We need a flexible shaft coupling for the servo axes we build, between the motor and the ball screw. The couplings fitters use now either wind up under load or develop play, and then the axis hunts. I want one with no backlash in normal running and at least 35 N·m per degree of torsional stiffness. It runs at 12 N·m one way or 6 N·m reversing, and must survive an occasional 25 N·m peak. Top speed is 8,000 rpm. Reckon on 2,000 a year.

The shafts are fixed: 20 mm h6 on one side and 13 mm h6 on the other, both with parallel keys to DIN 6885-1 (6 x 6 and 5 x 5). Either shaft may reach 24 mm into the coupling. They never line up perfectly, so allow 2.5 degrees, 0.3 mm sideways and 0.6 mm either way along the axis, possibly all together. At that sideways error the bearings shouldn't see more than 45 N. Everything must swing inside 43 mm diameter and fit in 65 mm of length. Keep it under 140 g, because the motor has to accelerate it.

It lives indoors in the dry, under a guard, from -20 to 80 °C, and nobody will grease it. A fitter should be able to tighten it from the side with ordinary hand tools. We have a general machine shop with turning, milling, sawing, presswork and a bonding bench, and regular suppliers for castings, mouldings, formed tube and sheet, springs, heat treatment, surface finishing and standard hardware.

# The design

The brief pulls two ways: stiff in twist, soft in every other direction. I add some margin and design for 28 N·m static, 14 running one way and 7 reversing, with 3 degrees, 0.38 mm sideways and 0.76 mm along the axis.

**What can bend without winding up**

An Oldham coupling takes the sideways error easily, but it drives through sliding faces. They wear, and wear becomes backlash.

A beam coupling, one aluminium bar with a helical cut, has nothing to wear. At the brief's 43 mm, with a hole of 13 mm radius to clear the large shaft's key, the coil is 8.5 mm deep. Three turns 8 mm high give E·I/length = 71,000 x 409 / 325 = 89 N·m per radian, or 1.6 N·m per degree. The brief wants 35.

A thin metal bellows carries torque as shear around a closed wall, and bends by opening and closing its folds. That is the layout: a hub on each shaft and a bellows between.

**Sizing the bellows**

The large shaft can reach 24 mm in, past its hub, and its key may go with it. The corner of the 6 x 6 key lies at 12.86 mm radius, so I make the bellows 26 mm inside. I keep the ratio of outside to inside below 1.5, so that the crests don't thin too much in forming. That rules out using the whole 43 mm. At 38 mm the ratio is 1.46, and the hubs take the same diameter.

The wall is 0.5 mm in total. Shear at the root under 28 N·m is 28,000 / (2π x 13.25² x 0.5) = 51 MPa. A single 0.5 mm wall would be too stiff sideways. Five loose plies of 0.1 mm have the same shear section, but bending stiffness goes with thickness cubed, so they are 25 times softer in bending. The material is 304 stainless, which forms well and needs no coating.

There are seven roots and six free crests at 3.1 mm pitch, 21.7 mm between the hubs. The gap inside a fold is 1.05 mm. With all misalignments at my design values, the worst fold closes by about 0.29 mm from offset, 0.14 from tilt and 0.11 from end float, 0.54 in all. Crests and roots are rounded to 0.7 mm at mid-wall.

The plies start as thin seam-welded tubes, nested and hydroformed together. A rolling step then rounds the folds and turns each end into a cuff 35 mm across and 3 mm long.

**Joining steel foil to a hub**

Welding would need stainless hubs. The two hubs hold roughly 29 cm³ of metal: about 230 g in steel against 80 g in aluminium, and the limit is 140 g for everything. So the hubs are aluminium and the joint is structural epoxy.

Each cuff sits in a ring groove 35.1 mm outside, 32.9 mm inside and 3 mm deep, wetted on both faces. At 28 N·m the force at the cuff is 28,000 / 17.25 = 1,620 N over 585 mm², or 2.8 MPa.

Epoxy covers the faces of only the inner and outer plies, so the three between would have hardly any direct drive. I crimp 24 flutes through the whole stack, 0.5 mm deep at the cuff's edge and running out along its length. They lock the plies to each other and to the epoxy. The outer flank of the groove centres the cuff with 0.05 mm of clearance, and its floor sets the length. The groove is 1.1 mm wide so that a 1 mm cutter can finish both flanks.

**Gripping the shaft**

Set screws bear on a spot and leave the keys to carry reversals, and a parallel key has play. I clamp the shaft instead and keep the key for overload.

A slit right through the hub would also split the ring that holds the bellows, and tightening would distort the bond. So the jaws occupy only the outer 12.7 mm. A 1.2 mm lengthwise slit parts them, and a 0.8 mm cross slit behind frees them from the ring. An uncut bridge opposite the screw, starting 8 mm from the axis, is their root and carries the torque. The slits overlap by 0.4 mm in depth, so no skin ties the jaws at the screw. The lengthwise slit runs out in the arc of a 63 mm saw, then crosses the rest of the face only 1 mm deep, which leaves a web to take the pull of the jaws.

One M4 x 16 socket cap screw, class 12.9, closes each hub. At 4.6 N·m the preload is about 4.6 / (0.2 x 0.004) = 5,750 N, or 655 MPa in the thread's stress area. The screw is 13.1 mm from the axis on one side and the middle of the bridge about 13.5 mm on the other, so each jaw presses the shaft with nearly twice the preload, some 11.3 kN. With friction of 0.15 that holds 0.15 x 2 x 11,300 x 6.5 = 22 N·m on the 13 mm shaft and 34 N·m on the 20 mm one, before what the jaws take to bend.

The head sits in a 9.3 mm counterbore. Its 1 mm corner fillet matters in the large hub: the wall to the bore is 0.9 mm, and a sharp corner would leave under 0.5. About 9 mm of thread engages, and the tip stays inside the hub.

I estimate local stresses up to 430 MPa at the sharp ends of the bridge. That rules out 6061, which yields near 275 MPa. 7075-T6 yields at about 500.

**Making the hubs**

At 2,000 a year, bar work suits better than a forging or casting. The hubs are turned, grooved with a small cutter and broached for the key while the bore is still whole. The counterbore comes before the drill, so the drill starts on a flat. Thread and slits follow. The cross slit is 27 mm deep, within the 30 mm reach of a 100 mm saw on 40 mm collars. The hubs are then anodised black with the groove masked. Only the screws are bought finished.

**Putting it together**

The large hub goes on a stepped 20/13 mm mandrel, which keeps the bores in line. Epoxy goes into its groove, then the cuff goes down to the floor. The second hub, with epoxy in its groove, slides on with the slits in line. The joint cures with the bellows unstressed, the mandrel comes out and the screws go in. The hubs lie end for end, so the screw heads point opposite ways and the keyways are half a turn apart.

**Check against the brief**

- Swing: met, 38.6 mm of 43 over the screw heads, whose edges stand 0.3 mm proud.
- Length: met, 58.8 mm of 65.
- Mass: met, 122 g of 140.
- Shafts and keys: met, with bores of 20 and 13 mm, +0.03/0, and DIN 6885-1 keyways.
- 24 mm entry: met for the shafts, whose ends are nominally 10.8 mm apart, but not safe for a large key of that length. Its corner clears the roots by 0.14 mm; full tilt and offset use about 0.1 of it, and the cuff's play in its groove up to 0.05. That key must stop at the hub's back face, which the buyer has yet to confirm.
- Running torque without backlash: not shown yet. The 22 N·m of grip against 12 leaves out the bending of the jaws and the scatter of friction and preload. These must be worked out for the loosest fit; if the grip falls short, the small hub needs a stronger clamp. Samples need a torque test.
- 25 N·m peak: to be tested. The small shaft may slip until its key takes the rest, so the setting can shift slightly. Whether the axis may do so is a question for the buyer; if not, that clamp must hold 25 N·m. I estimate that the bellows buckles in twist near 39 N·m.
- Torsional stiffness: to be tested on the whole coupling. I estimate about 160 N·m per degree for the bellows alone, so the hubs, clamps and epoxy together must reach 45 to leave the 35 required.
- Side load: to be tested. My estimate is 127 N/mm, or 38 N at 0.3 mm.
- Misalignment: the room to move is there, but life is to be tested. Offset and tilt together at my design values put about 260 MPa of alternating stress in the worst ply, above the 240 that annealed 304 endures. It relies on the cold work of forming, whose gain isn't shown. At the brief's limits the figure is about 210, before the steady stress of end float and torque. Life must be worked out with these before release; if it is too short, the bellows needs another fold.
- 8,000 rpm: to be tested. An estimated unbalance of 9 g·mm gives 9 x 10⁻⁶ x 838² = 6 N.
- Temperature: to be tested. The epoxy grade must keep its strength at 80 °C.
- Dry running: met, since no joint slides. The hub stresses are too high for 7075-T6 in the wet, so it stays an indoor part.
- Hand tools: met. One hex key from the side does both screws, with half a turn of the shaft between them, and 4.6 N·m on a 90 mm key is 51 N. Setting that torque takes a torque wrench with a 3 mm bit.

design.py (build123d, millimetres) builds the pieces and their assembly, and ends with product, the parts list, where each made piece names the folder of its shop programs. Its other words: bodies: what moves as one, the first standing still; joins: how the copies of a body hold; joints: a tree, each at 0 in the pose drawn; springs: their two ends; order: each copy with the way it comes from, and how far; show: about six seconds of the product at work; stands: false if it is held, hung or bolted down; mounted: what a wall, door or bench holds; comes_out: pulls right out; spins: how it spins; flexes: a piece that bends as the hinge; part_of: the larger machine; yearly: how many are made in a year; spec: the ratings, loads, sizes and flows of such a product.

FILE: design.py
"""Bellows shaft coupling with two keyed clamp hubs, for shafts of 20 and 13 mm."""
from math import radians, tan

from build123d import *

LENGTH = 58.8
OUTER_D = 38
OUTER_R = OUTER_D / 2

# Ratings
STATIC_TORQUE = 28  # N m; 14 running one way, 7 reversing
TILT = 3  # degrees between the shafts
END_FLOAT = 0.76  # taken each way

# Bellows: six free convolutions; the flank beyond each end root flexes too, and turns into a cuff
BELLOWS_MATERIAL = "stainless steel 304"
FOLDS = 7  # roots
FOLD_PITCH = 3.1
FOLD_R = 0.7  # of crests and roots, in the middle of the wall
BELLOWS_L = FOLDS * FOLD_PITCH  # between the hubs
BELLOWS_ID = 26  # clears the key of the large shaft
PLIES, PLY = 5, 0.1
WALL = PLIES * PLY

# Cuff: flutes, crimped through all plies and deepest at its edge, key the plies to each other and to the epoxy
CUFF_D = 35
CUFF_L = 3
FLUTES, FLUTE_R, FLUTE_DEPTH = 24, 1.5, 0.5
FLUTE_SLOPE = 10  # degrees
BOND_LINE = 0.05  # outside the cuff and inside its flutes

# Hub: its end face lies on z = 0, keyway and screw head on the +x side
HUB_MATERIAL = "aluminium 7075-T6"
HUB_L = (LENGTH - BELLOWS_L) / 2
FACE_CHAMFER = 0.7
BACK_CHAMFER = 0.7
BACK_CHAMFER_DROP = BACK_CHAMFER * tan(radians(30))
GROOVE_OD = CUFF_D + 2 * BOND_LINE  # the groove centres the cuff, which stands on its floor in epoxy
GROOVE_ID = CUFF_D - 2 * (WALL + FLUTE_DEPTH + BOND_LINE)
GROOVE_CHAMFER = 0.3  # leads the cuff in and takes spare epoxy, so that the end flank stays free
EDGE_BREAK = 0.2

# Bores, for h6 shafts with parallel keys
LARGE_BORE = 20
SMALL_BORE = 13
BORE_TOLERANCE = 0.03  # plus only
BORE_CHAMFER = 0.5
KEYWAYS = {LARGE_BORE: (6, 2.8), SMALL_BORE: (5, 2.3)}  # DIN 6885-1: width, depth in the hub

# Clamp: two jaws, which hang on the bonded ring by a bridge opposite the screw
JAW_W = 12.7
SLIT_W = 1.2
SAW_D = 63  # the lengthwise slit runs out in the saw's arc
SAW_SHORT = 4  # that arc starts so far outside the bore
BACK_SLIT_DEPTH = 1  # shallow beyond the bore, where the web carries the pull of the jaws
CROSS_SLIT_W = 0.8
SLIT_DEPTH = JAW_W + CROSS_SLIT_W / 2  # the slits overlap, so that no skin ties the jaws at the screw
BRIDGE_Y = -8  # floor of the cross slit
SCREW_Y = 13.1
SCREW_Z = JAW_W / 2
SEAT_X = 6.2  # floor of the counterbore; the edge of the head stands 0.3 proud of the hub
COUNTERBORE_D = 9.3  # its flat floor takes the head wherever the shank lies in its hole
COUNTERBORE_FILLET = 1
CLEARANCE_D = 4.3  # ISO 273 fine

# Clamp screw, ISO 4762 class 12.9, tightened to 4.6 N m and kept by friction under its preload
SCREW_D, SCREW_PITCH = 4, 0.7
SCREW_L = 16
HEAD_D, HEAD_H = 7, 4
SOCKET_AF, SOCKET_DEPTH = 3, 2.2
SCREW_CHAMFER = 0.4
SCREW_OUT = 360 * SCREW_L / SCREW_PITCH  # degrees that draw it out to the counterbore

UP = (Align.CENTER, Align.CENTER, Align.MIN)
DOWN = (Align.CENTER, Align.CENTER, Align.MAX)
SCREW_SEAT = Location((SEAT_X, SCREW_Y, SCREW_Z), (0, 90, 0))

# The hubs lie end for end with their slits in line, so the screws point opposite ways
LARGE_END = Plane((0, 0, OUTER_R), x_dir=(0, 0, 1), z_dir=(1, 0, 0)).location
SMALL_END = Plane((LENGTH, 0, OUTER_R), x_dir=(0, 0, -1), z_dir=(-1, 0, 0)).location
MIDDLE = [LENGTH / 2, 0, OUTER_R]


def clamp_hub(bore):
    key_w, key_depth = KEYWAYS[bore]
    with BuildPart() as hub:
        # Body
        Cylinder(OUTER_R, HUB_L, align=UP)
        chamfer(hub.edges().sort_by(Axis.Z)[0], FACE_CHAMFER)
        back = hub.faces().sort_by(Axis.Z)[-1]
        chamfer(back.edges(), BACK_CHAMFER_DROP, BACK_CHAMFER, reference=back)

        # Ring groove for the cuff of the bellows
        with BuildSketch(Plane.XY.offset(HUB_L)):
            Circle(GROOVE_OD / 2)
            Circle(GROOVE_ID / 2, mode=Mode.SUBTRACT)
        extrude(amount=-CUFF_L, mode=Mode.SUBTRACT)
        chamfer(hub.edges(Select.LAST).group_by(Axis.Z)[-1], GROOVE_CHAMFER)

        # Bore and keyway
        with Locations(-Plane.XY):
            CounterSinkHole(bore / 2, bore / 2 + BORE_CHAMFER, counter_sink_angle=90)
        chamfer(hub.edges().group_by(Axis.Z)[-1].sort_by(SortBy.RADIUS)[0], EDGE_BREAK)
        with BuildSketch():
            Rectangle(bore / 2 + key_depth, key_w, align=(Align.MIN, Align.CENTER))
        extrude(amount=HUB_L, mode=Mode.SUBTRACT)

        # Counterbore and clearance hole in one jaw, thread through the other
        with BuildPart(SCREW_SEAT, mode=Mode.SUBTRACT) as counterbore:
            Cylinder(COUNTERBORE_D / 2, OUTER_R, align=UP)
            fillet(counterbore.edges().sort_by(Axis.X)[0], COUNTERBORE_FILLET)
        with Locations(SCREW_SEAT):
            Hole(CLEARANCE_D / 2, SEAT_X)
            Hole(SCREW_D / 2)

        # Lengthwise slit between the jaws, cross slit behind them
        with BuildSketch(Plane.YZ):
            with Locations((bore / 2 + SAW_SHORT + OUTER_R, SLIT_DEPTH - SAW_D / 2)):
                SlotCenterToCenter(OUTER_D, SAW_D)
            Rectangle(2 * OUTER_D, 2 * BACK_SLIT_DEPTH)
        extrude(amount=SLIT_W / 2, both=True, mode=Mode.SUBTRACT)
        with BuildSketch(Plane.XY.offset(JAW_W)), Locations((0, BRIDGE_Y)):
            Rectangle(2 * OUTER_D, OUTER_D, align=(Align.CENTER, Align.MIN))
        extrude(amount=CROSS_SLIT_W, mode=Mode.SUBTRACT)
    return hub.part


def make_hub_20():
    return clamp_hub(LARGE_BORE)


def make_hub_13():
    return clamp_hub(SMALL_BORE)


def make_bellows():
    # The plies are drawn as one wall
    root, crest, cuff = (BELLOWS_ID + WALL) / 2, (OUTER_D - WALL) / 2, (CUFF_D - WALL) / 2
    radii = [cuff, *[root, crest] * (FOLDS - 1), root, cuff]
    heights = [-CUFF_L, *[(k + 0.5) * FOLD_PITCH / 2 for k in range(2 * FOLDS)], BELLOWS_L + CUFF_L]
    flute = Location((CUFF_D / 2 - FLUTE_DEPTH, 0, -CUFF_L), (0, FLUTE_SLOPE, 0)) * Pos(FLUTE_R, 0, CUFF_L / 2)
    flutes = [place * flute for place in PolarLocations(0, FLUTES)]
    with BuildPart() as bellows:
        # Half of the wall, from the edge of one cuff to the middle root
        with BuildSketch(Plane.XZ):
            with BuildLine():
                FilletPolyline([(r, z) for k, r in enumerate(radii) for z in heights[k:k + 2]], radius=FOLD_R)
                offset(amount=WALL / 2)
            make_face()
            with Locations((0, -CUFF_L)):
                Rectangle(OUTER_D, CUFF_L + BELLOWS_L / 2, align=Align.MIN, mode=Mode.INTERSECT)
        revolve(axis=Axis.Z)

        # Flutes: ridges inside the cuff, hollows outside
        with BuildPart():
            with Locations(flutes):
                Cylinder(FLUTE_R + WALL, 1.5 * CUFF_L)
            Cylinder(cuff, CUFF_L, align=DOWN, mode=Mode.INTERSECT)
        with Locations(flutes):
            Cylinder(FLUTE_R, 1.5 * CUFF_L, mode=Mode.SUBTRACT)
        mirror(about=Plane.XY.offset(BELLOWS_L / 2))
    return bellows.part


def make_clamp_screw():
    with BuildPart() as screw:
        Cylinder(HEAD_D / 2, HEAD_H, align=UP)
        Cylinder(SCREW_D / 2, SCREW_L, align=DOWN)
        rims = screw.edges().sort_by(Axis.Z)
        chamfer([rims[0], rims[-1]], SCREW_CHAMFER)
        with BuildSketch(Plane.XY.offset(HEAD_H)):
            RegularPolygon(SOCKET_AF / 2, 6, major_radius=False)
        extrude(amount=-SOCKET_DEPTH, mode=Mode.SUBTRACT)
    return screw.part


if __name__ == "__main__":
    clamp_screw = make_clamp_screw()
    assembly = Compound(children=[
        LARGE_END * make_hub_20(),  # Hub 20-1
        LARGE_END * Location((0, 0, HUB_L)) * make_bellows(),  # Bellows-1
        SMALL_END * make_hub_13(),  # Hub 13-1
        LARGE_END * SCREW_SEAT * clamp_screw,  # Clamp screw-1
        SMALL_END * SCREW_SEAT * clamp_screw,  # Clamp screw-2
    ])

product = {
    "name": "Bellows shaft coupling with keyed clamp hubs",
    "yearly": 2000,
    "part_of": "servo axis",
    "stands": False,
    "mounted": ["Hub 20-1"],  # each hub is carried by its own shaft
    "pieces": {
        "Hub 20": {"folder": "hub_20", "material": HUB_MATERIAL, "finish": "black anodised"},
        "Hub 13": {"folder": "hub_13", "material": HUB_MATERIAL, "finish": "black anodised"},
        "Bellows": {"folder": "bellows", "material": BELLOWS_MATERIAL, "finish": "stainless steel"},
        "Clamp screw": {"bought": f"ISO4762 M{SCREW_D}x{SCREW_L}", "material": "alloy steel, class 12.9",
                        "finish": "blackened steel"},
    },
    "bodies": {
        "driving hub": ["Hub 20-1", "Bellows-1"],  # the bellows bends between the two hubs
        "driven hub": ["Hub 13-1"],
        "driving screw": ["Clamp screw-1"],
        "driven screw": ["Clamp screw-2"],
    },
    "joins": [["Bellows-1", "Hub 20-1", "glue"], ["Bellows-1", "Hub 13-1", "glue"]],
    "joints": [
        # The bellows tilts any way, and also gives END_FLOAT along and 0.38 across the axis
        {"name": "flex", "type": "hinge", "on": "driving hub", "moves": "driven hub",
         "at": MIDDLE, "axis": [0, 0, 1], "range": [-TILT, TILT], "flexes": "Bellows-1"},
        # At 0 the heads just seat; a third of a turn more bends the jaws 0.25 onto the shaft
        {"name": "clamp 20", "type": "screw", "on": "driving hub", "moves": "driving screw",
         "at": (LARGE_END * SCREW_SEAT).position, "axis": [0, 0, 1], "pitch": SCREW_PITCH,
         "range": [0, SCREW_OUT], "comes_out": True},
        {"name": "clamp 13", "type": "screw", "on": "driven hub", "moves": "driven screw",
         "at": (SMALL_END * SCREW_SEAT).position, "axis": [0, 0, -1], "pitch": SCREW_PITCH,
         "range": [0, SCREW_OUT], "comes_out": True},
    ],
    "spins": {"axis": [1, 0, 0], "at": MIDDLE},  # it turns with the shafts of the machine
    "springs": [{"copy": "Bellows-1", "from": ["driving hub", [HUB_L, 0, OUTER_R]],
                 "to": ["driven hub", [HUB_L + BELLOWS_L, 0, OUTER_R]]}],
    "order": [
        # Epoxy is metered into both grooves and cures on a stepped mandrel, which holds the bores in line
        {"put": ["Hub 20-1"]},
        {"put": ["Bellows-1"], "from": [1, 0, 0], "travel": 20},
        {"put": ["Hub 13-1"], "from": [1, 0, 0], "travel": 20},
        {"put": ["Clamp screw-1"], "from": [0, 0, 1], "travel": 30},
        {"put": ["Clamp screw-2"], "from": [0, 0, -1], "travel": 30},
    ],
    "show": [
        {"move": {"clamp 20": 720, "clamp 13": 720}, "seconds": 0.8},
        {"move": {"clamp 20": 0, "clamp 13": 0}, "seconds": 0.8},
        {"move": {"flex": TILT}, "seconds": 0.5},
        {"move": {"flex": -TILT}, "seconds": 0.7},
        {"move": {"flex": 0}, "seconds": 0.4},
        {"move": {"spin": 720}, "seconds": 3, "steady": True},
    ],
    "spec": {
        "size": [LENGTH, OUTER_D, OUTER_D],
        "grams": 122,
        "mates": [["Hub 20-1", f"keyed hub {LARGE_BORE}"], ["Hub 13-1", f"keyed hub {SMALL_BORE}"]],
        # The rated torque, which enters at the bore, as two opposed forces on the rim
        "loads": [{"on": "Hub 13-1", "newtons": 1000 * STATIC_TORQUE / OUTER_D, "way": [0, side, 0],
                   "at": [LENGTH - SCREW_Z, 0, OUTER_R + side * OUTER_R]} for side in (1, -1)],
    },
}
